**Autonomous luggage carrier for airport terminals**

**Who needs it and why**
- Terminal operators want to spare elderly and disabled passengers carrying a cabin case from check-in to the gate.
- The product is a low, driverless indoor carrier. A person sets one case on its deck, and it drives there by itself.

**Load and driving**
- Payload 30 kg, standing loose. Its centre may lie up to 100 mm ahead of or behind the middle.
- Room for a standing case of 550 × 400 × 250 mm.
- Top speed 1 m/s, with at least 4 hours of work per charge.
- Carpet and polished stone, ramps of 1:12, door and lift sills up to 15 mm.
- Finds its way without tape or markers; the case must not block its view ahead.

**Size and mass**
- Turns on the spot within a 750 mm circle, in crowded lifts.
- Deck no higher than 170 mm where the case stands; whole carrier no higher than 600 mm.
- No more than 35 kg empty, so that two people can lift it.

**Safety and use**
- Slows and stops for people in its way. Protective stops to ISO 13849-1, PL d.
- Stop buttons within reach while loaded.
- Staff can push it by hand when it is switched off.
- No cables outside.

**Service**
- Battery, electronics and each drive come out as units, with hand tools.

**Volume and cost**
- 50 a year.
- Works cost up to €12,000 each. All tooling together up to €20,000, since the shape may change after the first airports.

**Maker**
- A service-robot builder with its own assembly, electronics bench and machine shop, and regular suppliers for castings, mouldings, extrusions, sheet metal, printed and formed plastics, gears, rubber and paint.

# The design

## What ramps and sills ask of the wheels

I allow 30 kg for the carrier, so 60 kg (588 N) gross. Starting up a 1:12 ramp at 0.5 m/s² on carpet takes 49 N for the slope, 30 N for the start and 26 N for rolling (0.045 × 588): 105 N in all. Grip, not power, will be the hard part.

A wheel of radius R needs a push of √(R² − (R − h)²)/(R − h) times its load to climb a sill h. At 15 mm that is 0.72 for R = 80 mm and 0.88 for R = 60 mm.

| Choice | Taken | Weighed | Why it loses |
|---|---|---|---|
| Steering | two drive wheels on the body's diameter | steered front wheel, fixed rear axle | turning about an axle 200 mm behind the middle sweeps about 1,070 mm |
| Floor contact | rocker with drive wheel and rear castor | all wheels rigid | with the axle at a ramp's foot, the drive wheels hang 8 mm clear |
| | | sprung drive wheels | a spring set for 250 N on the tyres leaves 44 of 294 N on the castors when empty |
| Drive wheel | 160 mm, under humps | 120 mm, under a flat deck | needs more push at a sill |
| Sensor carrier | two-legged arch | single front mast | its foot would cover the screws of the safety scanner, which hangs under the deck's front |
| Skirts and arch | printed nylon | injection moulding | one mould for a half-metre section could use up the tooling money |

## Rockers that share the load

Each rocker pivots 100 mm behind the axle. When driving forward, its castor touches the floor 216 mm behind the axle. The drive wheel therefore gets 116/216 = 54% of the pivot's load, and grip grows with the payload without a spring. The front castors are fixed to the frame and touch 176 mm ahead, so braking presses the body onto them and it can't nod.

I estimate 149 N on both tyres when empty. A load in the middle puts 176/276 of its weight on the pivots and brings the tyres to 250 N. With its centre 100 mm ahead they carry only 192 N.

A 15 mm sill under the drive wheel turns the rocker 4.0° and pitches the body 1.7° the other way. Rubber buffers meet it at 5° up and 4° down, and the last part goes into the rubber.

The pivot is a 16 mm stainless stub axle. A fivefold shock of 770 N on the tyre alone, 65 mm outside the pivot's post, bends it with 50 Nm, or 125 MPa. Two dowels locate its post in the floor pan, which sets the wheel axis square.

## Turning the wheels

| Per wheel | Needed | Given |
|---|---|---|
| Torque | 105 N × 0.08 m / 2 = 4.2 Nm | 0.32 Nm × 25 × 0.82 = 6.5 Nm |
| Speed | 1 m/s | 3,000/25 = 120 rpm, 1.0 m/s |
| Outer bearing, fivefold shock | 770 N × 55/22 = 1.9 kN | 6004, about 5 kN static |

The bought gearmotor includes a brake and encoder. Two bearings in the rocker carry the wheel, so sills don't bend the gearbox's shaft. An Oldham coupling takes up the offset between their shafts.

## Low deck, high eyes

The deck lies at 148 mm and the tyres reach 160 mm, so humps rise to 177 mm over them. They leave 390 mm of flat deck between them.

A case on four wheels would roll off a flush deck on a ramp, so ribs 5 mm high cross this one every 55 and 52 mm, formed in one with the cover. A 50 mm wheel needs a push of 0.75 times its load to climb them. Even if only one pair of wheels meets a rib, with half the weight on it, that holds 0.37 of the weight; a start up a ramp asks for 0.13. A full stop with the load in the middle asks for 0.26 (150/588); a case that rolls then rolls forward, against the arch.

Payload goes through the cover into a 4 mm deck plate, then through 112 mm high channel walls and posts. The skirts carry none of it. The front castors take the full blow of a sill, estimated at 1 kN each, so their brackets are 5 mm thick.

The arch lifts the navigation scanner to 545 mm. A depth camera looks down through a window at the floor ahead. Pushing 60 kg up a ramp by the head takes 75 N, which pulls at the two rear inserts of each foot with about 240 N together (75 × 355 / 2 / 56).

## Pieces at fifty a year

| Pieces | Material | Process and what it asks |
|---|---|---|
| Pan, deck plate, hatch, button plate, castor arms | aluminium 5052-H32, 2 to 10 mm | laser; flat outlines |
| Walls, castor and sensor brackets, battery tray, shelf | aluminium 5052-H32, 2 to 5 mm | laser and bend; holes clear of bends |
| Rockers | aluminium 6061-T6 | milled from plate |
| Posts, wheel hubs, motor flanges, spacers | aluminium 6061-T6 | turned or milled from bar |
| Wheel shafts, coupling hubs | steel C45 | turned and milled; shaft seats ground |
| Coupling discs; pivot pins | phosphor bronze; stainless steel 303 | milled; turned |
| Hub washers | steel 11SMnPb30 | turned |
| Skirts, arch, head cover, wheel caps | PA12 | powder-printed, painted; split to fit the printer |
| Deck cover | ABS, 3 mm | vacuum-formed on one tool |
| Tyres | TPU | moulded onto the hubs |
| Window | acrylic | laser-cut, bent hot |
| Power and motion boards | FR4 | etched and assembled |

Castors, gearmotors, bearings, scanners, drivers, computer, safety controller and battery are bought.

## Stopping for people

A PL d safety scanner looks out 46 mm above the floor, under the front skirt. An object within 1 m limits the speed to 0.1 m/s, and one within 0.2 m stops the carrier. With the load in the middle and a friction of 0.6, the tyres brake with 150 N: 2.5 m/s², or 0.2 m from full speed. Down a ramp with the load forward I estimate 0.64 m. At a friction of 0.4, which polished stone may give, braking shifts weight forward and leaves about 170 N on the tyres; only 170 × 0.4 − 49 = 19 N slows it. From full speed it would run on for about 1.6 m, so the computer holds it to 0.5 m/s down every ramp on its map; from that it stops in 0.4 m. This limit is the computer's alone and has no PL d. Below a friction of 0.29 (49/170) it wouldn't stop at all, so the grip of polished ramps must be tested first.

A hollow front switch edge backs this up. From 0.1 m/s on the level it needs 2 mm to switch, 3 to answer and 3.5 to brake, within 11 mm of stroke. Down a ramp with the load forward it needs 2 + 3 + 6.4 = 11.4 mm, and more on polished stone; that is missed until the edge is made deeper. The rear edge lies at toe height; backing is held to 0.05 m/s and 100 mm, but by the computer alone. At the drivers' only safe speed, 0.1 m/s, the rear edge needs 2 + 3 + 2 = 7 mm and has 6, so they need a slower one for backing.

One stop button is on the right shoulder and one at the rear left. A key switch lifts the brakes for pushing.

## Power and leads

The battery holds 25.6 V × 15 Ah = 384 Wh. With a tenth kept back and 74 W drawn, it lasts 4.7 hours.

Sensor and button leads run down the hollow legs. Their 15 mm plugs pass an 18 mm bore in each foot. Motor leads hang in slack loops for the rockers' travel. The antenna sits behind the plastic skirt, outside the metal frame.

## Building and reaching in

Walls, posts and drivers go on the pan, then the deck plate. Each drive module slides onto its pivot from the side, followed by arm, castor and wheel. The electronics shelf enters from the front and the battery drawer from the rear. Arch, hatch, deck cover and skirts follow.

The drawer comes out with the rear skirt off, one plug pulled and two screws undone. A drive comes out sideways with arch and deck plate in place, but its brake lead is unplugged under the hatch, so the deck cover must come off.

## Against the brief

- **Payload 30 kg:** to be tested. With its centre 100 mm behind the axle it stands over the pivots and adds nothing to the front castors' 79 N, so starts are held to 0.5 m/s². Whether the deck's ribs are high enough to hold a case on four wheels on a ramp and in a full stop must be tested too.
- **Case room:** met with the case lengthwise; 390 mm between the humps, and 480 mm from the head to the rear rim.
- **Speed:** met, 1.0 m/s; held to 0.5 m/s down ramps.
- **Run time:** met by calculation with a new battery, 4.7 h; missed below 87% of its capacity ((4 × 74 + 38) / 384), so it must be replaced by then.
- **Ramp 1:12:** torque met; grip to be tested. With the load forward and a friction of 0.6, the tyres hold 115 N against the 105 N that a start on carpet takes. Polished stone may grip less: at 0.4 they hold 77 N, under the 79 N for slope and start alone, so starts there must be made gentler.
- **Sills of 15 mm:** missed with the load ahead of the middle. In the middle it needs a run-up of at least 0.5 m/s; to be tested. A door frame or passenger within 1 m holds it to 0.1 m/s, so there it is missed too. It needs larger front castors, still to be sized for the load ahead and taking room under the deck, a safety scanner with a third, smaller field, and motor drivers with a second safe speed, 0.5 m/s.
- **Turning circle:** met, 672 mm over the front edge.
- **Heights:** met, deck 148 mm and 153 mm over its ribs, top 545 mm.
- **Mass:** met, 30 kg estimated.
- **Navigation and view:** scanner and camera look ahead of the case; to be tested.
- **PL d and stopping for people:** missed down polished ramps with a friction of only 0.4. From full speed it would run on for 1.6 m there, past the scanner's field of 1 m, and only the computer's limit, which has no PL d, prevents that. It needs the drivers' second safe speed on ramps too, and a safe signal that it is on one, still to be worked out. The front edge's stroke down a ramp with the load forward and a safe speed for backing are missed too. The rest is to be tested. The sides have no switch edges: the round body turns within its own circle, but the front edge passes 22 mm further out than the flats at the wheels (336 − 314), and a blunt end could push a foot there without switching. Both edges' ends therefore slope down to just under the skirt's outline, over 32 mm at the front and 20 mm at the rear. The front one rises 11 mm above the skirt and switches after 2; that a foot presses it in must be tested. The skirt itself still pushes a foot beside a wheel 11 mm out before it meets the edge (325 − 314). The slopes leave the front edge its full stroke for 232 mm to each side; further out the scanner has to keep it off people's legs. The rear edge keeps its full stroke for 248 mm to each side; further out no scanner looks back, and only the slow, short backing spares a foot. Feet there and beside the wheels stay at risk until longer edges are worked out.
- **Stop buttons in reach:** open. No load covers them, but they are low, at 446 and 92 mm, so a standing person has to stoop. ISO 13850 recommends 600 to 1,700 mm, which the limit on height rules out; the buyer must be asked whether a taller post or a remote stop is allowed.
- **Pushing when off:** missed with an empty battery, as there is no mechanical release; met while the battery holds a reserve. The brakes need a release that is reached from outside and springs back when let go. Still to be worked out are a lever on each brake, the pull that both ask for, and a cable to them that passes the battery and follows the rockers.
- **No outside cables:** met.
- **Service as units:** met, but drives and electronics need the deck cover off first.
- **Cost and tooling:** not costed; quotes must be set against the €12,000 and €20,000 before release. Printed covers, flat sheet parts and springless rockers serve it; the deck cover and the tyres each need a tool.

The model below doesn't have the larger front castors with their scanner and drivers, nor the mechanical brake release, nor speed limits of PL d for ramps and backing, nor the deeper and longer switch edges. All four changes must be made before it is released.

design.py (build123d, millimetres) builds the pieces and their assembly, and ends with product, the parts list, where each made piece names the folder of its shop programs. Its other words: bodies: what moves as one, the first standing still; joins: how the copies of a body hold; joints: a tree, each at 0 in the pose drawn; stops: copies that meet at the end of a range; couples: gears, screws, belts and cables; rolls: how it runs on the floor; cables: drawn only; order: each copy with the way it comes from, and how far; show: about six seconds of the product at work; along: threaded on before the wire is fixed; carries: the load of its use; yearly: how many are made in a year; spec: the ratings, loads, sizes and flows of such a product; drives: what moves each axis; tools: tool points with their payload. Part 1 of 4:

FILE: design.py
"""Luggage carrier: a round base on two rockers, each with a drive wheel and a rear castor, and two front castors, with a sensor arch. It drives toward -x; its left side is -y."""

import functools
import math

from build123d import *


# Base
BASE_R, BASE_FLAT, DECK_Z, RIM_FILLET = 325, 314, 148, 3.5
RIM, BROW, SEAM = 6, 4, 1  # the skirt's rim round the deck, and over the wheels
HUMP_R, HUMP_END, HUMP_NOSE, HUMP_BLEND = 97, 203, 40, 14
WHEEL_GAP_R, WHEEL_GAP_Z = 84, 84
SKIRT_STEP, SIDE_SKIRT_Z, FRONT_EDGE_Z, BUMPER_H = 190, 25, 53, 14
SKIRT_WALL, SKIRT_LIP, LEDGE, LUG_D, LUG_H = 3.5, 7, 10, 12, 13
SKIRT_SCREW_X, SKIRT_SCREW_Z = -139, 84
RIM_SCREW_R, RIM_PITCH = 312, 22.5
RIM_STEPS = (0, 1, -1, 5, -5, 6, -6, 7, -7, 8)  # pitches from the front; feet and wheels take the other places
CORNER_Y, CORNER_Z, CORNER_R, CORNER_TAB, CORNER_BOSS = 250, 47, 11, 4, 13  # a bright screw joins the skirts at each step
FRONT_EDGE_ARC, FRONT_STROKE, REAR_EDGE_ARC, REAR_STROKE = 49, 11, 52, 6  # a hollow switch edge at each end reaches so many degrees to each side, and stands proud by its stroke
BUMPER_R, BUMPER_WALL, BUMPER_BACK, BUMPER_LEAD, FRONT_LEAD_Y, REAR_LEAD_Y = 319, 2, 3, 5, -60, 105  # a flange of the skirt backs it
EDGE_SLOPE, EDGE_TIP = 20, 2  # the ends of both edges slope down to just under the skirt's outline, so that a foot presses them in
REAR_EDGE_Z, CORNER_WAY = 23, 10  # the rear edge lies at the height of a toe; notches above it lead to the corner screws
COVER_T, DECK_T, COVER_HOLE = 3, 4, 5.5  # wide holes let the cover grow with heat
RIB_H, RIB_W, RIB_SLOPE, RIB_XS, RIB_YS = 5, 14, 30, range(-165, 221, 55), range(-156, 157, 52)  # crossed ribs keep a case on four wheels from rolling off; their sides slope, to leave the tool
PLATE_TOP = DECK_Z - COVER_T
PLATE_Z = PLATE_TOP - DECK_T
PANEL_X, PANEL_Z, PANEL_WINDOW, SHROUD_T = 302, 95, (116, 46), 3  # the battery drawer's switch panel lies behind a window in the rear skirt
MAIN_SWITCH_Y, FUSE_Y, CHARGE_Y = -38, 0, 38
REAR_STOP_ANGLE, REAR_STOP_Z, STOP_WELL, STOP_SEAT_R = -25, 92, 58, 310  # a stop button in a well of the rear skirt, where no load covers it

# Arch
ARCH_BACK, ARCH_LEAN, ARCH_TOP, TOP_SLOPE, TOP_ROUND = -111, 22, 507, 8, 20
LEG_INSIDE, LEG_CLOSE, CHIN_Z, BROW_Z, OPENING_ROUND = 237, 16.5, 345, 373, 26
FLARE_Z, FLARE_SLOPE, FLARE_R, FOOT_LIP = 155, 40, 16, 2
NOSE_R, EDGE_R, HEEL_R = 9, 6, 36
ARCH_WALL, FOOT_FLOOR = 3.5, 14
FOOT_SCREWS, FOOT_PILOT, PILOT_D, CABLE_WAY = ((-190, 243), (-143, 246), (-124, 284)), (-166, 254), 22, 18
PILOT_HOLE, DRIVER_WAY = PILOT_D + 1, 12
SOLE_X, SOLE_Y, SOLE_R = -107, 228, 20  # each foot's sole stands on the deck plate, in a notch of the cover
FACE_HALF, FACE_TOP, FACE_X = 105, 489, -295  # the head's front cover
JOINT_Y, JOINT_WALL, JOINT_Z, JOINT_EDGE, COLLAR_T, GLUE_GAP = FACE_HALF + SEAM / 2, 4, (368, 488), 13, 2.5, 0.5  # legs and head are bonded in line with the cover's seams, to fit the printer
FACE_SCREWS = [(y, z) for y in (-85, 85) for z in (410, 465)]
WINDOW_ANGLE, WINDOW_Z, WINDOW_H, WINDOW_T, WINDOW_R = 12, 392, 58, 2, 10
SCANNER_X, SCANNER_TOP, SCANNER_D, SCANNER_TOP_D = -290, 545, 47, 40
SCANNER_Z, SCANNER_BASE, SCANNER_BASE_H, SCANNER_HOLES = 463, 50, 30, 40
BOSS_X, BOSS_Y, SCANNER_BOSS_Z, CAMERA_BOSS_Z, SCANNER_SHEET = -252, 18, 445, 424, 3
CAMERA_BEND_Z, CAMERA_TILT, CAMERA_REACH, CAMERA_SIZE, CAMERA_HOLES = 400, 20, 33, (25, 90, 25), 45
PLATE_ANGLE, PLATE_MID_Z, BUTTON_PLATE, PLATE_CORNER, PLATE_GAP = 150, 428, (64, 92), 10, 0.6  # a plate with the stop, the reset and the brake release is let into the outside of the right shoulder
STOP_RISE, BUTTON_DROP, BUTTON_PITCH, PLATE_SCREW_PITCH, NUT_ROOM = 18, 24, 28, 51, 11

# Wheels
WHEEL_R, WHEEL_W, WHEEL_Y, TYRE_T = 80, 40, 288, 6
CAP_R, CAP_T, CAP_DOME = 75, 4, 1
HUB_R = WHEEL_R - TYRE_T
HUB_RIM, HUB_WEB, HUB_FLOOR, HUB_BOSS_D = 5, 6, 8, 36
HUB_HOLES, HUB_HOLE_D, HUB_HOLE_R = 6, 26, 44
TYRE_KEY_Z, TYRE_KEY_W, TYRE_KEY_DEPTH = 6, 3.15, 1  # two grooves in the rim hold the tyre
SNAP_Z, SNAP_W, SNAP_DEPTH, CAP_FINGERS, FINGER_ARC = 10, 3, 1.2, 6, 10  # the cap's fingers and their groove
PRY_SLOTS, PRY_W, PRY_H = 3, 8, 1.5  # for a blade, behind the cap's rim

# Drive module: z runs outward from the rocker's inner face
# The body stands on the front castors and, behind the axle, on the rockers' pivots, so that braking presses it onto castors that are fast to it and it can't nod.
# A rocker shares the load on its pivot between drive wheel and rear castor: the tyres carry 149 of 294 N empty, and 250 of 588 N with 30 kg in the middle.
# From 1 m/s at a friction of 0.6 it stops in 0.15 m empty, in 0.22 m with 30 kg in the middle, and in 0.30 m with that against the arch; down 1:12 in 0.24, 0.42 and 0.64 m.
# The load's centre may lie from the arch to 100 behind the axle, at starts of 0.5 m/s2. It takes a sill of 6 at 0.3 m/s and one of 10 at 0.7; one of 15 at 0.5, unless the load is ahead of the middle.
PIVOT_X, PIVOT_Z, RISE, DROOP = 100, 48, 5, 4  # degrees: a wheel rises onto a sill of 15, and stays down while the front castors climb it
ROCKER_Y, ROCKER_T, ROCKER_HALF, ROCKER_BODY, PIVOT_BOSS_R = 224, 40, 31, 32, 16
BEAM_T, BEAM_STEP, BEAM_KNEE, BEAM_END, BEAM_FILLET, BEAM_HOLE, BEAM_HOLE_D = 32, 40, 60, 155, 6.5, (66, -7), 24
ARM_T, ARM_PAD, ARM_SCREW_X, ARM_SCREW_PITCH, ARM_EDGE, ARM_NECK = 10, 60, 140, 16, 8, (20, 26)
BEARING_D, BEARING_OD, BEARING_W, RING_D, BEARING_GAP, LIP_D, SPIGOT = 20, 42, 12, 27, 10, 37, 3  # bearing 6004
OUTER_BEARING = SPIGOT + BEARING_W + BEARING_GAP
BEARING_END = OUTER_BEARING + BEARING_W
HUB_Z = WHEEL_Y - ROCKER_Y
COLLAR_D, COLLAR_L, SHAFT_HEAD_L = 26, 1.5, 9
COUPLING_D, JAW_W, JAW_DEPTH, DISC_T, TONGUE_W, TONGUE_H, DISC_PLAY = 32, 8, 4.5, 3, 7.95, 4, 0.2  # Oldham coupling between gearbox and wheel shaft
COUPLING_KEYWAY, SET_SCREW_Z = 9.3, 14  # DIN 6885, key 5
SHAFT_L = HUB_Z + HUB_FLOOR - 1 - SPIGOT
KEY_W, KEY_L, KEY_Z, KEY_DEPTH, HUB_KEYWAY = 6, 22, 52, 3.5, 12.8  # DIN 6885 A 6 x 6 x 22
HUB_WASHER_D, HUB_WASHER_T = 28, 3
FLANGE_D, FLANGE_T, FLANGE_L, FLANGE_BODY_D, FLANGE_BORE, FLANGE_PCD = 80, 10, 44, 62, 35, 70
SPIGOT_D, PILOT_DEPTH, GEAR_SCREW_SINK = BEARING_OD - 0.03, 3.5, 9
INNER_SPACER, OUTER_SPACER, HUB_GAP = (BEARING_D + 0.2, COLLAR_D), (LIP_D, BEARING_OD - 0.2), HUB_Z - WHEEL_W / 2 - BEARING_END
GEAR_D, GEAR_L, GEAR_PILOT, GEAR_PCD, GEAR_SHAFT_D, GEAR_SHAFT_L, GEAR_SHOULDER, GEAR_KEY, GEAR_RATIO = 60, 62, 40, 52, 14, 30, 4, 5, 25  # planetary gearbox, size 60
MOTOR_D, MOTOR_L, BRAKE_D, BRAKE_L, ENCODER_D, ENCODER_L, ROTOR_SHAFT = 57, 70, 52, 28, 40, 16, 8
MOTOR_LEAD_Y, BRAKE_LEAD_Y, ENCODER_LEAD_Y, LEAD_X = 74, 34, 12, -36
PIN_D, BUSH_D, BUSH_L, BUSH_FLANGE_D, BUSH_FLANGE, END_PLAY = 16, 18, 12, 24, 1, 0.3
POST_W, POST_T, POST_GRID, DOWEL_D, DOWEL_L = 40, 20, (14, 5), 5, 12
DOWEL_PRESS, DOWEL_SLIP = DOWEL_D - 0.02, DOWEL_D + 0.03
BUFFER_D, BUFFER_H, BUFFER_X, ARM_BUFFER_X = 20, 20, 5, 230

# Frame
PAN_Z, PAN_T, PAN_FRONT, PAN_REAR, PAN_WING = 26, 3, -236, 300, 160
FLOOR = PAN_Z + PAN_T
ROOM = PLATE_Z - FLOOR
WHEEL_CUT = (74, 263)
THIN, THIN_BEND, THICK_BEND = 2, 2.5, 4
WALL_WINDOW_Y, WALL_WINDOW, WALL_HOLE_Y, WALL_HOLE_D = 52, (92, 44), 148, 44
WALL_X, WALL_L, WALL_FLANGE, WALL_SCREW_EDGE, WALL_SCREW_YS = 46, 420, 23, 14, (-190, -105, 0, 105, 190)
SIDE_X, SIDE_Y, SIDE_L, SIDE_PITCH, SIDE_WINDOW_X, SIDE_WINDOW_Z, SIDE_WINDOW = 141, 94, 186, 41, 60, 88, (46, 48)  # two side walls at each end carry the deck's overhang
HATCH_FRONT, HATCH_HALF, HATCH_EAR, HATCH_GAP = -226, 70, (24, 20), 0.5
FLAT_POST_W, FLAT_POST_T, SKIRT_POST_Y, DRAWER_POST_Y = 15, 10, 270, 76
GROMMET_Y, GROMMET_Z, GROMMET_HOLE, GROMMET_WALL, GROMMET_LIP = 74, 122, (32, 20), 2, 1.5  # the largest plug of the harness, an XT60, passes beside the other leads
CASTOR_X, CASTOR_Y, CASTOR_H, CASTOR_R, CASTOR_TRAIL, CASTOR_HOLES, CASTOR_PLATE, CASTOR_CUT = 196, 158, 100, 37.5, 20, 45, 2.5, 65
BRACKET_TOP, BRACKET_END, BRACKET_W, BRACKET_PITCH, BRACKET_SCREW_Z = 135, 207, 70, 48, 125.5
BRACKET_T, BRACKET_BEND = 5, 6.5  # the front castors' brackets take the blow of a sill
SHORT_POST, LONG_POST, DECK_POST_D = (20, 196), (-80, 235), 14
SHORT_POST_L = PLATE_Z - CASTOR_H - BRACKET_T

# Electrics
BATTERY_X, BATTERY_SIZE, BATTERY_HOLES = 152, (180, 125, 95), (140, 90)
BATTERY_Z = FLOOR + PAN_T
TRAY_LIP_X, TRAY_TONGUE, TRAY_TONGUE_X, TRAY_TONGUE_Z, TRAY_SLOT, TRAY_TOP, TRAY_WING = 55, 60, 36, 51.5, (62, 4), 122, (170, 70)
DRAWER_SOCKET, DRAWER_SOCKET_SIZE, DRAWER_SOCKET_HOLES = (268, -84), (36, 16, 24), 24
STRIP_PLUGS, STOP_PLUG, STRIP_PLUG_SIZE = ((-272, -90), (262, 128)), (262, -128), (14, 36, 12)
FOOT_PLUG_Y, FOOT_PLUG_D, FOOT_PLUG_L, FOOT_CLIP = 165, 15, 70, (20, 24)  # the arch's leads end in a plug under each foot, which passes the foot's bore
GUARD_X, GUARD_SIZE, GUARD_BODY, GUARD_WINDOW, GUARD_HOLES = -272, (80, 95), 50, (72, 60), 60  # the safety scanner hangs from the deck plate and looks out under the front skirt, 46 over the floor
GUARD_SPACER, GUARD_HEX, GUARD_STUD, GUARD_THREAD = 25, 8, 8, 10
GUARD_Z = PLATE_Z - GUARD_SPACER
DRIVER_AT, DRIVER_SIZE, DRIVER_HOLES, DRIVER_SOCKETS = (-80, 147), (58, 96, 22), (40, 80), (-32, -16, 0, 16, 32)  # motor, encoder, supply, CAN, safety
SPEAKER_AT, SPEAKER_HOLES = (82, 150), 42
SHELF_FRONT, SHELF_END, SHELF_W, SHELF_GUARD = -228, -50, 176, 58
MOUNT_X, MOUNT_GRID, MOUNT_H, MOUNT_THREAD, STANDOFF_L = -145, (130, 110), 15, 5, 8
SADDLE_SIZE, SADDLE_SLIT, SADDLE_Z = (22, 20), 2, 80
SHELF_Z = FLOOR + MOUNT_H
COMPUTER_X, COMPUTER_Y, COMPUTER_SIZE, COMPUTER_FEET, COMPUTER_HOLES = -190, -31, (68, 110, 44), 3, (48, 90)
COMPUTER_SOCKETS = {"scanner": (-20, -44), "camera": (-20, -22), "supply": (-20, 0), "speaker": (-20, 22), "serial": (-20, 44)}
RADIO_SOCKET_D, RADIO_SOCKET_L, RADIO_SOCKET_Z = 6.35, 8, 35  # RP-SMA, in the computer's right end
ANTENNA_AT, ANTENNA_BASE, ANTENNA_ROD = (-278, 85), (30, 6), (14, 34)  # it hangs from the deck plate, its ground plane, ahead of the frame's walls and behind the plastic skirt
ANTENNA_LANE_Y, ANTENNA_LEAD_Z = 55, PLATE_Z - ANTENNA_BASE[1] / 2
BOARD_T, PLUG_H = 1.6, 8
SAFETY_X, SAFETY_Y, SAFETY_SIZE, SAFETY_HOLES = -131, -34, (45, 100, 55), (30, 80)
SAFETY_SOCKETS = {"front strip": (-11, -36), "scanner": (-11, -12), "reset": (-11, 12), "stop": (-11, 36), "left driver": (11, -36), "board": (11, -12), "rear strip": (11, 12), "right driver": (11, 36)}
POWER_X, POWER_SIZE, POWER_GRID = -78, (56, 170), (46, 80)
POWER_SOCKETS = {"battery": (12, -66), "left driver": (10, -24), "right driver": (10, 48), "drawer": (-7, -70), "scanner": (-20, -64), "computer": (-20, -50), "left brake": (-20, -34),
                 "safety": (-19, -16), "right brake": (-20, 34), "link": (-20, 55), "release": (-8, 70), "rear stop": (8, 70)}
MOTION_X, MOTION_Y, MOTION_SIZE, MOTION_GRID = -170, 56, (90, 56), (80, 46)
MOTION_SOCKETS = {"link": (38, 0), "serial": (10, -21), "right driver": (18, 21), "left driver": (-2, 21)}
BOARD_Z = SHELF_Z + STANDOFF_L

# The load
CASE_AT, CASE_SIZE, CASE_FEET, CASE_ROUND = (34, 0), (372, 192, 535), 14, 22
CASE_RIBS, CASE_RIB, CASE_CAP, CASE_TAG = 14, 24, 62, (76, 34)

CLEAR = {3: 3.4, 4: 4.5, 5: 5.5, 6: 6.6}
PITCH = {3: 0.5, 4: 0.7, 5: 0.8, 6: 1}
SINK = {4: 8.96, 5: 11.2}
INSERT_D, INSERT_L = {4: 5.6, 6: 8}, {4: 8, 6: 12.7}  # holes and lengths of heat-set inserts, whose knurls are 0.7 larger
PANEL_HOLE, PANEL_KEY, PANEL_FLAT = {22: 22.3, 16: 16.3}, (3.2, 24.1), 7.2  # IEC 60947-5-1, D22 and D16; the key recess of D22, and the flat of a key switch
CLINCH = {5: (6.4, 8.7, 2), 6: (8.7, 11, 4)}  # self-clinching nuts: hole, body, height
CLINCH_HOLE, STANDOFF_D, WASHER_T, LOCK_WASHER_T, SMALL_WASHER_T = CLINCH[5][0], 4.2, 1.6, 1, 0.8
SIDES = (-1, 1)
LOW, HIGH = (Align.CENTER, Align.CENTER, Align.MIN), (Align.CENTER, Align.CENTER, Align.MAX)


def sin(a):
    return math.sin(math.radians(a))


def cos(a):
    return math.cos(math.radians(a))


def tan(a):
    return math.tan(math.radians(a))


def near(items, *point):
    return items.sort_by_distance(point)[0]


def grid(w, h, x=0, y=0):
    return [(x + i * w / 2, y + k * h / 2) for i in SIDES for k in SIDES]


def ring(d, count, start=0):
    return [(d / 2 * cos(start + 360 * k / count), d / 2 * sin(start + 360 * k / count)) for k in range(count)]


def both(points):
    """Points of the right side, and their twins on the left (which come first)."""
    return [(x, s * y) for s in SIDES for x, y in points]


def rim(steps):
    return [(-RIM_SCREW_R * cos(k * RIM_PITCH), -RIM_SCREW_R * sin(k * RIM_PITCH)) for k in steps]


def facing_out(angle, r, z):
    """A plane at the radius r, so many degrees round from the rear: its z points outward, and its y up."""
    return Plane((r * cos(angle), r * sin(angle), z), x_dir=(-sin(angle), cos(angle), 0), z_dir=(cos(angle), sin(angle), 0))


def back_x(z):
    return ARCH_BACK - (z - DECK_Z) * tan(ARCH_LEAN)


def leg_y(z):
    return LEG_INSIDE - (z - DECK_Z) * tan(LEG_CLOSE)


# Where the frame is screwed together
POST_Y, BEAM_MID, WALL_SCREW_X, SIDE_SCREW_Y = ROCKER_Y - BUSH_FLANGE - END_PLAY - POST_T / 2, ROCKER_Y + BEAM_T / 2, WALL_X - WALL_SCREW_EDGE, SIDE_Y - WALL_SCREW_EDGE
POST_SCREWS, POST_DOWELS = ([(k * POST_GRID[0], k * way * POST_GRID[1]) for k in SIDES] for way in (1, -1))
PIVOT_POINTS, DOWEL_POINTS = ([(PIVOT_X + x, s * POST_Y + y) for s in SIDES for x, y in points] for points in (POST_SCREWS, POST_DOWELS))
WALL_POINTS = [(s * WALL_SCREW_X, y) for s in SIDES for y in WALL_SCREW_YS]
SIDE_STEPS, EAR_STEPS, SIDE_SPOTS = (-2, 0, 2), (-1, 1), grid(2 * SIDE_X, 2 * SIDE_SCREW_Y)
SIDE_POINTS, EAR_POINTS = ([(x + k * SIDE_PITCH, y) for x, y in spots for k in steps] for spots, steps in ((SIDE_SPOTS, SIDE_STEPS), (SIDE_SPOTS[:2], EAR_STEPS)))
HATCH_POINTS = [*EAR_POINTS, (-WALL_SCREW_X, 0)]
WALL_TOP_POINTS = [point for point in WALL_POINTS + SIDE_POINTS if point not in HATCH_POINTS]
CASTOR_POINTS = grid(2 * CASTOR_X, 2 * CASTOR_Y)
FRONT_CASTORS = CASTOR_POINTS[:2]
CASTOR_SCREW_POINTS = [point for x, y in CASTOR_POINTS for point in grid(CASTOR_HOLES, CASTOR_HOLES, x, y)]
ARM_SCREWS = grid(ARM_SCREW_PITCH, ARM_SCREW_PITCH, ARM_SCREW_X, BEAM_MID)
ARM_HOLES = ARM_SCREWS + grid(CASTOR_HOLES, CASTOR_HOLES, CASTOR_X, CASTOR_Y)
BUFFER_POINTS, LONG_POST_POINTS = both([(BUFFER_X, ROCKER_Y + ROCKER_T / 2), (ARM_BUFFER_X, CASTOR_Y)]), both([LONG_POST])
SKIRT_POST_POINTS, DRAWER_POST_POINTS = both([(SKIRT_SCREW_X, SKIRT_POST_Y)]), both([(PANEL_X - PAN_T - FLAT_POST_T / 2, DRAWER_POST_Y)])
SHORT_POST_POINTS = [(x + k * SHORT_POST[0], math.copysign(SHORT_POST[1], y)) for x, y in FRONT_CASTORS for k in SIDES]
BRACKET_HOLES, GUARD_POINTS = [(s * BRACKET_PITCH / 2, BRACKET_SCREW_Z - FLOOR) for s in SIDES], grid(GUARD_HOLES, GUARD_HOLES, GUARD_X)
PAN_POST_POINTS = PIVOT_POINTS + LONG_POST_POINTS + SKIRT_POST_POINTS + DRAWER_POST_POINTS
POST_POINTS = PAN_POST_POINTS + SHORT_POST_POINTS
DECK_POINTS = WALL_TOP_POINTS + POST_POINTS + GUARD_POINTS
DRIVER_POINTS, SPEAKER_POINTS = both(grid(*DRIVER_HOLES, *DRIVER_AT)), grid(SPEAKER_HOLES, SPEAKER_HOLES, *SPEAKER_AT)
MOUNT_POINTS, BATTERY_POINTS, SAFETY_POINTS = grid(*MOUNT_GRID, MOUNT_X), grid(*BATTERY_HOLES, BATTERY_X), grid(*SAFETY_HOLES, SAFETY_X, SAFETY_Y)
SOCKET_HOLES = [(s * DRAWER_SOCKET_HOLES / 2, 0) for s in SIDES]
SOCKET_POINTS = [(DRAWER_SOCKET[0] + x, DRAWER_SOCKET[1]) for x, _ in SOCKET_HOLES]
POWER_HOLES = [(s * POWER_GRID[0] / 2, k * POWER_GRID[1]) for s in SIDES for k in (-1, 0, 1)]
POWER_POINTS, MOTION_POINTS = [(POWER_X + x, y) for x, y in POWER_HOLES], grid(*MOTION_GRID, MOTION_X, MOTION_Y)
COMPUTER_POINTS = grid(*COMPUTER_HOLES, COMPUTER_X, COMPUTER_Y)
BUTTON_HOLES, PLATE_SCREWS = [(s * BUTTON_PITCH / 2, -BUTTON_DROP) for s in SIDES], [(s * PLATE_SCREW_PITCH / 2, 0) for s in SIDES]  # on the button plate: release and reset; its screws
GEAR_HOLES, FLANGE_HOLES = ring(GEAR_PCD, 4), ring(FLANGE_PCD, 4, 45)
PIVOT = (PIVOT_X, PIVOT_Z - WHEEL_R)  # in the left rocker's own x and y
DISC_Z = SPIGOT - SHAFT_HEAD_L - DISC_PLAY - DISC_T / 2
COUPLING_L = DISC_Z - DISC_T / 2 - DISC_PLAY + FLANGE_L - GEAR_SHOULDER

# Middle lines of the bent pieces, in x and z
SHELF_PATH = [(SHELF_FRONT, SHELF_GUARD), (SHELF_FRONT, THIN / 2), (SHELF_END, THIN / 2)]
WALL_PATH = [(WALL_FLANGE, THIN / 2), (THIN / 2, THIN / 2), (THIN / 2, ROOM - THIN / 2), (WALL_FLANGE, ROOM - THIN / 2)]
BRACKET_PATH = [(SIDE_Y + BRACKET_T / 2, BRACKET_TOP - FLOOR), (SIDE_Y + BRACKET_T / 2, CASTOR_H - FLOOR + BRACKET_T / 2), (BRACKET_END, CASTOR_H - FLOOR + BRACKET_T / 2)]
TRAY_PATH = [(TRAY_TONGUE_X, TRAY_TONGUE_Z - FLOOR), (TRAY_LIP_X, TRAY_TONGUE_Z - FLOOR), (TRAY_LIP_X, PAN_T / 2), (PANEL_X - PAN_T / 2, PAN_T / 2), (PANEL_X - PAN_T / 2, TRAY_TOP - FLOOR)]
SCANNER_PATH = [(SCANNER_X - BOSS_X - 26, -SCANNER_SHEET / 2), (-SCANNER_SHEET / 2, -SCANNER_SHEET / 2), (-SCANNER_SHEET / 2, CAMERA_BOSS_Z - SCANNER_Z - 8)]
CAMERA_PATH = [(-THIN / 2 - (CAMERA_REACH + 12) * cos(CAMERA_TILT), -(CAMERA_REACH + 12) * sin(CAMERA_TILT)), (-THIN / 2, 0), (-THIN / 2, CAMERA_BOSS_Z - CAMERA_BEND_Z + 8)]
CAMERA_SEAT = Pos(-THIN / 2, 0, 0) * Rot(0, -CAMERA_TILT, 0) * Pos(-CAMERA_REACH, 0, THIN / 2)
PLATE_SEAT, REAR_STOP_SEAT = facing_out(PLATE_ANGLE, STOP_SEAT_R - THIN, PLATE_MID_Z), facing_out(REAR_STOP_ANGLE, STOP_SEAT_R, REAR_STOP_Z)


# ---------------------------------------------------------------- features that many pieces share

def turned(*profile):
    """A body of revolution about z from (radius, z) corners."""
    with BuildPart() as p:
        with BuildSketch(Plane.XZ):
            Polygon(*profile, align=None)
        revolve(axis=Axis.Z)
    return p.part


def sleeve(bore, d, z0, z1, edge=0.0):
    r0, r1 = bore / 2, d / 2
    if not edge:
        return turned((r0, z0), (r1, z0), (r1, z1), (r0, z1))
    return turned((r0, z0), (r1 - edge, z0), (r1, z0 + edge), (r1, z1 - edge), (r1 - edge, z1), (r0, z1))


def drilled(d, depth):
    """A blind hole down from z = 0, with the drill's point."""
    return turned((0, 0), (d / 2, 0), (d / 2, -depth), (0, -depth - d / 2 / tan(59)))


def tapped(d, depth):
    """A tapped hole down from z = 0: the thread at its major diameter, and the tap drill four pitches further."""
    core, end = (d - PITCH[d]) / 2, depth + 4 * PITCH[d]
    return turned((0, 0), (d / 2, 0), (d / 2, -depth), (core, -depth), (core, -end), (0, -end - core / tan(59)))


def folded(path, t, bend_r, width):
    """A strip of sheet along a middle line in x and z, as wide as width along y."""
    with BuildPart() as p:
        with BuildSketch(Plane.XZ):
            with BuildLine():
                FilletPolyline(*path, radius=bend_r + t / 2)
            trace(line_width=t)
        extrude(amount=width / 2, both=True)
    return p.part


def rods(points, d, z0, z1):
    return [Solid.make_cylinder(d / 2, z1 - z0, Plane((x, y, z0))) for x, y in points]


def rods_x(points, d, x0, x1):
    return [Solid.make_cylinder(d / 2, x1 - x0, Plane((x0, y, z), z_dir=(1, 0, 0))) for y, z in points]


def stop_hole():
    """A stop button's hole, with its key recess toward -x."""
    with BuildSketch() as s:
        Circle(PANEL_HOLE[22] / 2)
        Rectangle(PANEL_KEY[1] - PANEL_HOLE[22] / 2, PANEL_KEY[0], align=(Align.MAX, Align.CENTER))
    return s.sketch


# ---------------------------------------------------------------- covers of the base

def base_plan(inset, flat_inset, z=0):
    """The base from above: a circle with a flat at each wheel."""
    with BuildSketch(Plane.XY.offset(z)) as s:
        Circle(BASE_R - inset)
        Rectangle(2 * BASE_R + 10, 2 * (BASE_FLAT - flat_inset), mode=Mode.INTERSECT)
    return s.sketch


@functools.cache
def deck_form(down=0.0):
    """All that lies under the deck's surface, or under one that is lower by down: flat, with a hump over each wheel."""
    reach, under = BASE_R + 20, DECK_Z - 140
    with BuildPart() as p:
        with BuildSketch(Plane.YZ.shift_origin((0, 0, WHEEL_R))) as hump:
            with Locations((HUMP_END + down, 0), (-reach, 0)):
                Rectangle(reach - HUMP_END - down, HUMP_R - down, align=(Align.MIN, Align.MAX))
            fillet([near(hump.vertices(), s * HUMP_END, -HUMP_R) for s in SIDES], HUMP_NOSE - down)
        revolve(axis=Axis((0, 0, WHEEL_R), (0, 1, 0)))
        Box(2 * reach, 2 * reach, DECK_Z - down, align=LOW)
        root = math.sqrt((HUMP_R - down) ** 2 - (DECK_Z - down - WHEEL_R) ** 2)
        fillet([near(p.edges(), root, s * WHEEL_Y, DECK_Z - down) for s in SIDES], HUMP_BLEND + down)
        split(bisect_by=Plane.XY.offset(under))
    return p.part


def sole_plan(s, gap, z=0):
    """What a foot takes from the deck on the side s, larger by gap; it runs out past the rim."""
    with BuildSketch(Plane.XY.offset(z)) as plan:
        with Locations((SOLE_X - BASE_R / 2, s * (SOLE_Y + BASE_R / 2))):
            RectangleRounded(BASE_R + 2 * gap, BASE_R + 2 * gap, SOLE_R + gap)
    return plan.sketch


def cover_plan():
    with BuildSketch() as plan:
        add(base_plan(RIM + SEAM, BROW + SEAM))
        add([sole_plan(s, SEAM) for s in SIDES], mode=Mode.SUBTRACT)
    return plan.sketch


def ridges(plane, spans, down):
    """Ridges right across the deck, with sloping sides; each fills a span of the plane's x. With down: the hollows under them."""
    inset, slope, z = down * tan(45 - RIB_SLOPE / 2), RIB_H * tan(RIB_SLOPE), DECK_Z - down
    with BuildPart() as p:
        with BuildSketch(plane):
            for a, b in spans:
                Polygon((a + inset, z), (b - inset, z), (b - inset - slope, z + RIB_H), (a + inset + slope, z + RIB_H), align=None)
        extrude(amount=BASE_R, both=True)
    return p.part


def deck_ribs(down=0.0):
    """The crossed ribs on the deck's surface, or the hollows under them in one that is lower by down."""
    ways, half = ((Plane.XZ, RIB_XS), (Plane.YZ, RIB_YS)), RIB_W / 2
    with BuildPart() as p:
        for plane, places in ways:
            add(ridges(plane, [(v - half, v + half) for v in places], down))
        for plane, places in ways:
            add(ridges(plane, [(places[0] - half, places[-1] + half)], down), mode=Mode.INTERSECT)
    return p.part


def make_deck_cover():
    """Notched round the arch's feet: with the rim screws out, it is lifted and drawn off to the rear."""
    with BuildPart() as p:
        add(deck_form())
        add(deck_form(COVER_T), mode=Mode.SUBTRACT)
        extrude(cover_plan(), DECK_Z + HUMP_R, mode=Mode.INTERSECT)
        add(deck_ribs())
        add(deck_ribs(COVER_T), mode=Mode.SUBTRACT)
        add(rods(rim(RIM_STEPS), COVER_HOLE, PLATE_Z, DECK_Z + 1), mode=Mode.SUBTRACT)
    return p.part


@functools.cache
def skirt_ring(bottom):
    """The skirt all round: a rim that stands about the deck, a ledge under the deck plate, lugs for the rim screws, and a lip at the bottom."""
    with BuildPart() as p:
        add(deck_form())
        extrude(base_plan(0, 0, bottom), 2 * HUMP_R, mode=Mode.INTERSECT)
        fillet(near(p.edges(), BASE_R * cos(45), BASE_R * sin(45), DECK_Z), RIM_FILLET)
        extrude(base_plan(RIM, BROW, PLATE_Z), HUMP_R, mode=Mode.SUBTRACT)
        extrude(base_plan(LEDGE, BROW), PLATE_Z, mode=Mode.SUBTRACT)
        extrude(base_plan(SKIRT_LIP, BROW), PLATE_Z - 3, mode=Mode.SUBTRACT)
        extrude(base_plan(SKIRT_WALL, BROW, bottom + 3), PLATE_Z - bottom - 6, mode=Mode.SUBTRACT)
        with BuildSketch(Plane.XY.offset(PLATE_Z)):
            for k in RIM_STEPS:
                with Locations(Rot(0, 0, 180 + k * RIM_PITCH) * Pos(RIM_SCREW_R, 0)):
                    Circle(LUG_D / 2)
                    Rectangle(BASE_R - RIM_SCREW_R - 2, LUG_D, align=(Align.MIN, Align.CENTER))
        extrude(amount=-LUG_H)
        add(rods(rim(RIM_STEPS), INSERT_D[4], PLATE_Z - LUG_H, PLATE_Z), mode=Mode.SUBTRACT)
    return p.part


def corner(s, x0, x1, hole, low=CORNER_Z - CORNER_R, high=CORNER_Z + CORNER_R + 8):
    """Where two skirts are screwed together on the side s: a tab on the one, a boss on the other."""
    with BuildPart() as p:
        with BuildSketch(Plane.YZ.offset(x0)):
            with Locations((s * (CORNER_Y + CORNER_R), (low + high) / 2)):
                RectangleRounded(4 * CORNER_R, high - low, 8)
        extrude(amount=x1 - x0)
        Cylinder(BASE_R - 0.5, DECK_Z, align=LOW, mode=Mode.INTERSECT)
        add(rods_x([(s * CORNER_Y, CORNER_Z)], hole, x0, x1), mode=Mode.SUBTRACT)
    return p.part


def bumper_backing(z, arc, lead_y):
    """The flange behind a switch edge that lies at the front at the height z, with a hole for its lead."""
    half = arc + 0.5
    with BuildPart() as p:
        with BuildSketch(Plane.XZ.rotated((0, 0, -half))):
            with Locations((-BUMPER_R, z)):
                Rectangle(BUMPER_BACK, BUMPER_H + BUMPER_BACK, align=Align.MIN)
        revolve(axis=Axis.Z, revolution_arc=2 * half)
        add(rods_x([(lead_y, z + BUMPER_H / 2)], BUMPER_LEAD, -BASE_R, 0), mode=Mode.SUBTRACT)
    return p.part


def make_front_skirt():
    bottom = FRONT_EDGE_Z + BUMPER_H
    with BuildPart() as p:
        add(skirt_ring(bottom))
        split(bisect_by=Plane.YZ.offset(-SKIRT_STEP - SEAM), keep=Keep.BOTTOM)
        add([bumper_backing(FRONT_EDGE_Z, FRONT_EDGE_ARC, FRONT_LEAD_Y), *(corner(s, -SKIRT_STEP - CORNER_TAB, -SKIRT_STEP, CLEAR[6], high=bottom + CORNER_R) for s in SIDES)])
    return p.part


def make_rear_skirt():
    with BuildPart() as shroud:  # it reaches in to the battery drawer's switches, which lie sunk behind the skirt's outline
        with BuildSketch(Plane.YZ.offset(PANEL_X + SEAM)):
            with Locations((0, PANEL_Z)):
                RectangleRounded(PANEL_WINDOW[0] + 2 * SHROUD_T, PANEL_WINDOW[1] + 2 * SHROUD_T, 8 + SHROUD_T)
        extrude(amount=BASE_R - PANEL_X + 5)
        Cylinder(BASE_R - 1, DECK_Z, align=LOW, mode=Mode.INTERSECT)
    with BuildPart() as well:
        with Locations(REAR_STOP_SEAT.offset(-SKIRT_WALL)):
            Cylinder(STOP_WELL / 2 + SKIRT_WALL, BASE_R - STOP_SEAT_R + SKIRT_WALL, align=LOW)
        Cylinder(BASE_R - 1, DECK_Z, align=LOW, mode=Mode.INTERSECT)
    bottom = REAR_EDGE_Z + BUMPER_H
    with BuildPart() as p:
        add(skirt_ring(bottom))
        split(bisect_by=Plane.YZ.offset(SKIRT_STEP + SEAM))
        add([shroud.part, well.part, bumper_backing(REAR_EDGE_Z, REAR_EDGE_ARC, -REAR_LEAD_Y).rotate(Axis.Z, 180)])
        with Locations(*[(SKIRT_STEP + CORNER_TAB, s * (CORNER_Y + CORNER_WAY), bottom) for s in SIDES]):
            Box(BASE_R - SKIRT_STEP, 4 * CORNER_WAY, CORNER_Z + CORNER_WAY - bottom, align=(Align.MIN, Align.CENTER, Align.MIN), mode=Mode.SUBTRACT)
        add([corner(s, SKIRT_STEP, SKIRT_STEP + CORNER_TAB, CLEAR[6], low=REAR_EDGE_Z + 2) for s in SIDES])
        add(rods_x([(s * CORNER_Y, CORNER_Z) for s in SIDES], CLEAR[6], SKIRT_STEP, SKIRT_STEP + CORNER_TAB), mode=Mode.SUBTRACT)
        with Locations(REAR_STOP_SEAT):
            Cylinder(STOP_WELL / 2, BASE_R, align=LOW, mode=Mode.SUBTRACT)
        with BuildSketch(REAR_STOP_SEAT):
            add(stop_hole())
        extrude(amount=-SKIRT_WALL, mode=Mode.SUBTRACT)
        with BuildSketch(Plane.YZ.offset(PANEL_X)):
            with Locations((0, PANEL_Z)):
                RectangleRounded(*PANEL_WINDOW, 8)
        extrude(amount=BASE_R - PANEL_X + 5, mode=Mode.SUBTRACT)
    return p.part


@functools.cache
def make_left_skirt():
    seat = Plane((SKIRT_SCREW_X, -(SKIRT_POST_Y + FLAT_POST_T / 2), SKIRT_SCREW_Z), z_dir=(0, -1, 0))
    with BuildPart() as boss:
        with Locations(seat):
            Cylinder(7, 30, align=LOW)
        Cylinder(BASE_R - 1, DECK_Z, align=LOW, mode=Mode.INTERSECT)
    with BuildPart() as p:
        add(skirt_ring(SIDE_SKIRT_Z))
        with Locations((0, -BASE_R / 2 - 10, 0)):
            Box(2 * SKIRT_STEP, BASE_R, 2 * DECK_Z, align=LOW, mode=Mode.INTERSECT)
        with BuildSketch(Plane.XZ):
            SlotCenterToCenter(2 * WHEEL_GAP_Z, 2 * WHEEL_GAP_R, rotation=90)
        extrude(amount=BASE_R, mode=Mode.SUBTRACT)
        Box(2 * WHEEL_CUT[0], 2 * (BASE_FLAT - BROW), PLATE_Z, align=LOW, mode=Mode.SUBTRACT)  # the ledge stops short of the rising tyre
        add([boss.part, corner(-1, -SKIRT_STEP, CORNER_BOSS - SKIRT_STEP, INSERT_D[6]), corner(-1, SKIRT_STEP - CORNER_BOSS, SKIRT_STEP, INSERT_D[6])])
        with Locations(seat):
            Cylinder(CLEAR[4] / 2, 30, align=LOW, mode=Mode.SUBTRACT)
        with Locations(seat.offset(4)):
            Cylinder(4.25, 30, align=LOW, mode=Mode.SUBTRACT)
    return p.part


def make_right_skirt():
    return mirror(make_left_skirt(), Plane.XZ)


# ---------------------------------------------------------------- arch

@functools.cache
def arch_body(wall=0.0):
    """The arch carries the skirt's cylinder upward; its back leans forward, and its legs flare into the deck. With wall: the room inside."""
    front, under, mid = -BASE_R - 20, DECK_Z - 30, 250
    toe, knee = (FLARE_Z - under) / tan(FLARE_SLOPE), under if wall else FLARE_Z
    with BuildPart() as p:
        with BuildSketch(Plane.XZ) as side:
            top_x = back_x(ARCH_TOP)
            flare = [] if wall else [(back_x(FLARE_Z) + toe, under)]
            Polygon((front, under), *flare, (back_x(knee), knee), (top_x, ARCH_TOP), (front, ARCH_TOP - (top_x - front) * tan(TOP_SLOPE)), align=None)
            fillet(near(side.vertices(), top_x, ARCH_TOP), TOP_ROUND)
            if wall:
                offset(amount=-wall)
            else:
                fillet(near(side.vertices(), back_x(FLARE_Z), FLARE_Z), FLARE_R)
        extrude(amount=BASE_R + 10, both=True)
        with Locations((0, 0, DECK_Z - 8)):
            Cylinder(BASE_R - wall, ARCH_TOP, align=LOW, mode=Mode.INTERSECT)
        fillet(near(p.edges(), back_x(mid), math.sqrt(BASE_R**2 - back_x(mid) ** 2), mid), EDGE_R - wall)
        with BuildSketch(Plane.YZ) as opening:
            right = [*([] if wall else [(leg_y(FLARE_Z) - toe, under)]), (leg_y(knee), knee), (leg_y(BROW_Z), BROW_Z)]
            left = [(-y, z) for y, z in right]
            with BuildLine():
                Polyline(*left[::-1], *right)
                ThreePointArc(right[-1], (0, CHIN_Z), left[-1])
            make_face()
            fillet([near(opening.vertices(), *q) for q in (right[-1], left[-1])], OPENING_ROUND)
            if wall:
                offset(amount=wall)
            else:
                fillet([near(opening.vertices(), *q) for q in (right[1], left[1])], FLARE_R)
        extrude(amount=front, mode=Mode.SUBTRACT)
        fillet(near(p.edges(), back_x(mid), leg_y(mid), mid), HEEL_R - wall)
        fillet(near(p.edges(), -math.sqrt(BASE_R**2 - leg_y(mid) ** 2), leg_y(mid), mid), NOSE_R - wall)
        split(bisect_by=Plane.XY.offset(DECK_Z + (FOOT_FLOOR if wall else FOOT_LIP)))
        if not wall:
            extrude(p.faces().filter_by(Plane.XY).group_by(Axis.Z)[0], FOOT_LIP, dir=(0, 0, -1))
    return p.part


def window_patch(margin, r0, r1):
    """The window's outline, larger by margin, between two radii about the base's axis."""
    with BuildPart() as p:
        with BuildSketch(Plane.YZ):
            with Locations((0, WINDOW_Z)):
                RectangleRounded(2 * (BASE_R * sin(WINDOW_ANGLE) + margin), WINDOW_H + 2 * margin, WINDOW_R + margin)
        extrude(amount=-BASE_R - 10)
        add(sleeve(2 * r0, 2 * r1, CHIN_Z, ARCH_TOP), mode=Mode.INTERSECT)
    return p.part


SENSOR_BOSSES = [(s * BOSS_Y, z) for z in (SCANNER_BOSS_Z, CAMERA_BOSS_Z) for s in SIDES]


@functools.cache
def arch_shell():
    """The hollow arch before it is parted: walls where the legs meet the head, tubes for the cover's screws, and bosses for the sensor brackets."""
    with BuildPart() as room:
        add(arch_body(ARCH_WALL))
        add(rods_x(FACE_SCREWS, 13, -BASE_R, 0) + rods_x(SENSOR_BOSSES, 12, BOSS_X, 0), mode=Mode.SUBTRACT)
        add([slab(s * JOINT_Y - JOINT_WALL, s * JOINT_Y + JOINT_WALL) for s in SIDES], mode=Mode.SUBTRACT)
    with BuildPart() as p:
        add(arch_body())
        add(room.part, mode=Mode.SUBTRACT)
    return p.part


def face_zone(gap, half):
    return Solid.make_box(50, 2 * half, FACE_TOP + gap - 300, Plane((FACE_X - 50, -half, 300)))


def passage(inset, y0, y1):
    """The way from the head into a leg, smaller by inset, between two values of y."""
    low, high = JOINT_Z
    with BuildPart() as p:
        with BuildSketch(Plane.XZ.offset(-y1)) as s:
            heel = (back_x(low) - JOINT_EDGE, low)
            Polygon((FACE_X + 1, low), heel, (back_x(high) - JOINT_EDGE, high), (FACE_X + 1, high), align=None)
            corners = s.vertices().sort_by_distance((*heel, 0))
            fillet(corners[1:], 6)
            fillet(near(s.vertices(), *heel), HEEL_R - JOINT_EDGE + 1)
            if inset:
                offset(amount=-inset)
        extrude(amount=y1 - y0)
    return p.part


def slab(y0, y1):
    return Solid.make_box(BASE_R + 10, y1 - y0, SCANNER_TOP, Plane((-BASE_R - 10, y0, 0)))


def make_head():
    with BuildPart() as p:
        add(arch_shell())
        add(slab(-JOINT_Y, JOINT_Y), mode=Mode.INTERSECT)
        add(face_zone(SEAM / 2, JOINT_Y + 1), mode=Mode.SUBTRACT)
        add(passage(0, -JOINT_Y, JOINT_WALL - JOINT_Y), mode=Mode.SUBTRACT)
        add(passage(0, JOINT_Y - JOINT_WALL, JOINT_Y), mode=Mode.SUBTRACT)
        add(rods([(SCANNER_X, 0)], SCANNER_D + 1.5, FACE_TOP + 2, SCANNER_TOP), mode=Mode.SUBTRACT)
        add(rods_x(FACE_SCREWS, CLEAR[4], FACE_X, 0) + rods_x(FACE_SCREWS, 8.5, FACE_X + 5, 0), mode=Mode.SUBTRACT)
        add(rods_x(SENSOR_BOSSES, INSERT_D[4], BOSS_X, BOSS_X + 11), mode=Mode.SUBTRACT)
    return p.part


def leg_frame(s):
    """A leg's own frame: its origin is the foot's pilot, and z runs up along the leg, which leans forward and inward."""
    return Pos(FOOT_PILOT[0], s * FOOT_PILOT[1], DECK_Z) * Rot(0, -ARCH_LEAN, 0) * Rot(s * ARCH_LEAN, 0, 0)


@functools.cache
def bare_leg():
    """The right leg as it stands on the deck. A collar at its top goes into the head; a hollow pilot under its sole goes into the deck plate."""
    with BuildPart() as sole:
        extrude(sole_plan(1, 0, PLATE_TOP), COVER_T)
        Cylinder(BASE_R - RIM - SEAM, DECK_Z, align=LOW, mode=Mode.INTERSECT)
    with BuildPart() as p:
        add(arch_shell())
        add(slab(JOINT_Y, BASE_R), mode=Mode.INTERSECT)
        add(passage(GLUE_GAP, JOINT_Y - JOINT_WALL - 1, JOINT_Y + 1))
        add(passage(GLUE_GAP + COLLAR_T, JOINT_Y - JOINT_WALL - 1, JOINT_Y + JOINT_WALL), mode=Mode.SUBTRACT)
        add(sole.part)
        with Locations(FOOT_PILOT):
            add(sleeve(CABLE_WAY, PILOT_D, PLATE_Z - 2, DECK_Z + 1, 0.8))
        add(rods([FOOT_PILOT], CABLE_WAY, PLATE_Z - 2, DECK_Z + FOOT_FLOOR + 1), mode=Mode.SUBTRACT)
        add(rods(FOOT_SCREWS, INSERT_D[6], PLATE_TOP, PLATE_TOP + 14), mode=Mode.SUBTRACT)
    return p.part


def upright(leg):
    with BuildPart() as p:
        with Locations(leg_frame(1).inverse()):
            add(leg)
    return p.part


def make_left_leg():
    return mirror(upright(bare_leg()), Plane.XZ)


def button_plate_plan(gap):
    with BuildSketch() as s:
        RectangleRounded(BUTTON_PLATE[0] + 2 * gap, BUTTON_PLATE[1] + 2 * gap, PLATE_CORNER + gap)
    return s.sketch


def make_right_leg():
    """The button plate lies on the floor of a recess, which is open behind the buttons and their nuts."""
    deep, boss = BASE_R - STOP_SEAT_R + THIN + ARCH_WALL, INSERT_L[4] + 2
    with BuildPart() as recess:
        with BuildSketch(PLATE_SEAT.offset(-ARCH_WALL)):
            add(button_plate_plan(PLATE_GAP + ARCH_WALL))
        extrude(amount=deep)
        with Locations(PLATE_SEAT), Locations(*PLATE_SCREWS):
            Cylinder(LUG_D / 2, boss, align=HIGH)
        Cylinder(BASE_R - 1, ARCH_TOP, align=LOW, mode=Mode.INTERSECT)
    with BuildPart() as p:
        add([bare_leg(), recess.part])
        with BuildSketch(PLATE_SEAT):
            add(button_plate_plan(PLATE_GAP))
        extrude(amount=deep, mode=Mode.SUBTRACT)
        with BuildSketch(PLATE_SEAT):
            SlotCenterToCenter(2 * STOP_RISE, 22 + NUT_ROOM, rotation=90)
            with Locations((0, -BUTTON_DROP)):
                SlotCenterToCenter(BUTTON_PITCH, 16 + NUT_ROOM)
            with Locations(*PLATE_SCREWS):
                Circle(INSERT_D[4] / 2)
        extrude(amount=-boss, mode=Mode.SUBTRACT)
    return upright(p.part)


def make_button_plate():
    """Its buttons are tightened and wired on the bench; it comes off with two screws."""
    (key_x, key_y), d = BUTTON_HOLES[0], PANEL_HOLE[16]
    with BuildPart() as p:
        with BuildSketch():
            add(button_plate_plan(0))
            with Locations(*BUTTON_HOLES):
                Circle(d / 2, mode=Mode.SUBTRACT)
            with Locations((key_x, key_y - PANEL_FLAT)):
                Rectangle(d, d / 2, align=(Align.CENTER, Align.MAX))
            with Locations((0, STOP_RISE)):
                add(stop_hole(), mode=Mode.SUBTRACT)
            with Locations(*PLATE_SCREWS):
                Circle(CLEAR[4] / 2, mode=Mode.SUBTRACT)
        extrude(amount=THIN)
    return p.part


def make_head_cover():
    with BuildPart() as p:
        add(arch_shell())
        add(face_zone(-SEAM / 2, JOINT_Y - SEAM), mode=Mode.INTERSECT)
        add(window_patch(2, BASE_R - WINDOW_T - 2.5, BASE_R - 1))
        add(window_patch(0.6, BASE_R - WINDOW_T, BASE_R + 5), mode=Mode.SUBTRACT)
        add(window_patch(-4, BASE_R - 8, BASE_R + 5), mode=Mode.SUBTRACT)
        add(rods_x(FACE_SCREWS, INSERT_D[4], FACE_X - 10, FACE_X), mode=Mode.SUBTRACT)
    return p.part


def make_window():
    """A pane bent round z, its middle on -x."""
    with BuildPart() as p:
        with BuildSketch(Plane.XZ.rotated((0, 0, -WINDOW_ANGLE))):
            with Locations((-BASE_R, WINDOW_Z)):
                Rectangle(WINDOW_T, WINDOW_H, align=(Align.MIN, Align.CENTER))
        revolve(axis=Axis.Z, revolution_arc=2 * WINDOW_ANGLE)
        fillet([e for e in p.edges().filter_by(GeomType.LINE) if abs(e.length - WINDOW_T) < 0.01], WINDOW_R)
    return p.part


def make_scanner_bracket():
    """Lies on all four bosses; the lower screws hold the camera's bracket too."""
    with BuildPart() as p:
        add(folded(SCANNER_PATH, SCANNER_SHEET, THICK_BEND, SCANNER_BASE + 6))
        add(rods(grid(SCANNER_HOLES, SCANNER_HOLES, SCANNER_X - BOSS_X), CLEAR[3], -SCANNER_SHEET, 0), mode=Mode.SUBTRACT)
        add(rods_x([(y, z - SCANNER_Z) for y, z in SENSOR_BOSSES], CLEAR[4], -SCANNER_SHEET, 0), mode=Mode.SUBTRACT)
    return p.part

def make_camera_bracket():
    with BuildPart() as p:
        add(folded(CAMERA_PATH, THIN, THIN_BEND, CAMERA_HOLES + 13))
        with Locations(*[CAMERA_SEAT * Pos(0, s * CAMERA_HOLES / 2) for s in SIDES]):
            Cylinder(CLEAR[3] / 2, 3 * THIN, mode=Mode.SUBTRACT)
        add(rods_x([(s * BOSS_Y, CAMERA_BOSS_Z - CAMERA_BEND_Z) for s in SIDES], CLEAR[4], -THIN, 0), mode=Mode.SUBTRACT)
    return p.part


# ---------------------------------------------------------------- frame

def make_floor_pan():
    """Its wings reach out to just behind the side skirts, and back them against a kick."""
    with BuildPart() as p:
        with BuildSketch() as s:
            add(base_plan(SKIRT_LIP + 1, BROW + 1))
            Rectangle(2 * PAN_WING, 2 * BASE_R, mode=Mode.INTERSECT)
            with Locations(*both([(0, WHEEL_CUT[1] + 40)])):
                RectangleRounded(2 * WHEEL_GAP_R, 80, 6, mode=Mode.SUBTRACT)
            fillet([v for v in s.vertices() if math.hypot(v.X, v.Y) > BASE_R - SKIRT_LIP - 2], 4)
            with Locations(((PAN_FRONT + PAN_REAR) / 2, 0)):
                RectangleRounded(PAN_REAR - PAN_FRONT, 2 * SIDE_Y + 4, 12)
            with Locations(*CASTOR_POINTS):
                Circle(CASTOR_CUT, mode=Mode.SUBTRACT)
            for s in SIDES:  # the way up to the arch's outer screw
                with Locations(Pos(FOOT_SCREWS[2][0], s * FOOT_SCREWS[2][1]) * Rot(0, 0, s * 115) * Pos(DRIVER_WAY, 0)):
                    SlotCenterToCenter(2 * DRIVER_WAY, DRIVER_WAY, mode=Mode.SUBTRACT)
            sound = [(SPEAKER_AT[0] + x, SPEAKER_AT[1] + y) for x, y in [(0, 0), *ring(24, 6)]]
            for points, d in ((WALL_POINTS + SIDE_POINTS + PAN_POST_POINTS, CLEAR[5]), (DRIVER_POINTS + SPEAKER_POINTS + SOCKET_POINTS + MOUNT_POINTS, CLEAR[4]),
                              (DOWEL_POINTS, DOWEL_SLIP), (both([FOOT_SCREWS[1], *ARM_SCREWS]), DRIVER_WAY), (sound, 7)):
                with Locations(*points):
                    Circle(d / 2, mode=Mode.SUBTRACT)
        extrude(amount=PAN_T)
    return p.part


def hatch_plan(gap):
    """It lies on the front cross wall, and with four ears on the side walls."""
    end, (w, reach) = WALL_FLANGE - WALL_X, HATCH_EAR
    with BuildSketch() as s:
        with Locations(((HATCH_FRONT + end) / 2, 0)):
            Rectangle(end - HATCH_FRONT, 2 * HATCH_HALF)
        with Locations(*[(k * SIDE_PITCH - SIDE_X, 0) for k in EAR_STEPS]):
            Rectangle(w, 2 * (HATCH_HALF + reach))
        fillet(s.vertices(), 5)
        if gap:
            offset(amount=gap)
    return s.sketch


def make_hatch():
    """All plugs of the electronics are reached through it."""
    with BuildPart() as p:
        extrude(hatch_plan(0), DECK_T)
        with Locations(*[(x, y, DECK_T) for x, y in HATCH_POINTS]):
            CounterSinkHole(CLEAR[5] / 2, SINK[5] / 2, counter_sink_angle=90)
    return p.part


def make_deck_plate():
    with BuildPart() as p:
        with BuildSketch():
            add(base_plan(RIM + 1, BROW + 1))
            add(hatch_plan(HATCH_GAP), mode=Mode.SUBTRACT)
            with Locations(*both([(0, WHEEL_CUT[1] + 40)])):
                RectangleRounded(2 * WHEEL_CUT[0], 80, 6, mode=Mode.SUBTRACT)
            for points, d in ((rim(RIM_STEPS), CLEAR[4]), (both(FOOT_SCREWS), CLEAR[6]), (both([FOOT_PILOT]), PILOT_HOLE)):
                with Locations(*points):
                    Circle(d / 2, mode=Mode.SUBTRACT)
        extrude(amount=DECK_T)
        with Locations(*[(x, y, DECK_T) for x, y in DECK_POINTS + BUFFER_POINTS]):
            CounterSinkHole(CLEAR[5] / 2, SINK[5] / 2, counter_sink_angle=90)
    return p.part


def make_cross_wall():
    with BuildPart() as p:
        add(folded(WALL_PATH, THIN, THIN_BEND, WALL_L))
        add(rods([(WALL_SCREW_EDGE, y) for y in WALL_SCREW_YS], CLINCH_HOLE, 0, ROOM), mode=Mode.SUBTRACT)
        with BuildSketch(Plane.YZ):
            with Locations(*[(s * WALL_WINDOW_Y, WHEEL_R - FLOOR) for s in SIDES]):
                RectangleRounded(*WALL_WINDOW, 10)  # windows for the motors' leads
            with Locations(*[(s * WALL_HOLE_Y, WHEEL_R - FLOOR) for s in SIDES]):
                Circle(WALL_HOLE_D / 2)
            with Locations(*[(s * GROMMET_Y, GROMMET_Z - FLOOR) for s in SIDES]):
                SlotOverall(*GROMMET_HOLE)
            with Locations((0, TRAY_TONGUE_Z - FLOOR)):
                RectangleRounded(*TRAY_SLOT, 1)  # for the battery drawer's tongue
        extrude(amount=THIN, mode=Mode.SUBTRACT)
    return p.part


def make_side_wall():
    """It serves at all four places; at the front it takes a grommet, a castor bracket and the hatch's nuts."""
    with BuildPart() as p:
        add(folded(WALL_PATH, THIN, THIN_BEND, SIDE_L))
        for steps, z in ((SIDE_STEPS, 0), (SIDE_STEPS + EAR_STEPS, ROOM - THIN)):
            add(rods([(WALL_SCREW_EDGE, k * SIDE_PITCH) for k in steps], CLINCH_HOLE, z, z + THIN), mode=Mode.SUBTRACT)
        with BuildSketch(Plane.YZ):
            with Locations(*[(s * SIDE_WINDOW_X, SIDE_WINDOW_Z - FLOOR) for s in SIDES]):
                RectangleRounded(*SIDE_WINDOW, 10)  # the inner one takes a driver's or the speaker's leads
            with Locations((0, GROMMET_Z - FLOOR)):
                SlotOverall(*GROMMET_HOLE)
            with Locations(*[(s * (CASTOR_X - SIDE_X) + y, z) for s in SIDES for y, z in BRACKET_HOLES]):
                Circle(CLEAR[5] / 2)
        extrude(amount=THIN, mode=Mode.SUBTRACT)
    return p.part


def make_castor_bracket():
    """An angle over each front castor: its flange is screwed to the side wall, and two posts join its other end to the deck plate."""
    top = CASTOR_H - FLOOR
    with BuildPart() as p:
        add(folded(BRACKET_PATH, BRACKET_T, BRACKET_BEND, BRACKET_W))
        fillet(p.edges().filter_by(Axis.Z).group_by(Axis.X)[-1], 10)
        add(rods_x(BRACKET_HOLES, CLINCH_HOLE, SIDE_Y, SIDE_Y + BRACKET_T), mode=Mode.SUBTRACT)
        add(rods(grid(CASTOR_HOLES, CASTOR_HOLES, CASTOR_Y), CLINCH[6][0], top, top + BRACKET_T), mode=Mode.SUBTRACT)
        add(rods([(SHORT_POST[1], s * SHORT_POST[0]) for s in SIDES], CLEAR[5], top, top + BRACKET_T), mode=Mode.SUBTRACT)
    return p.part


POST_THREAD = 12
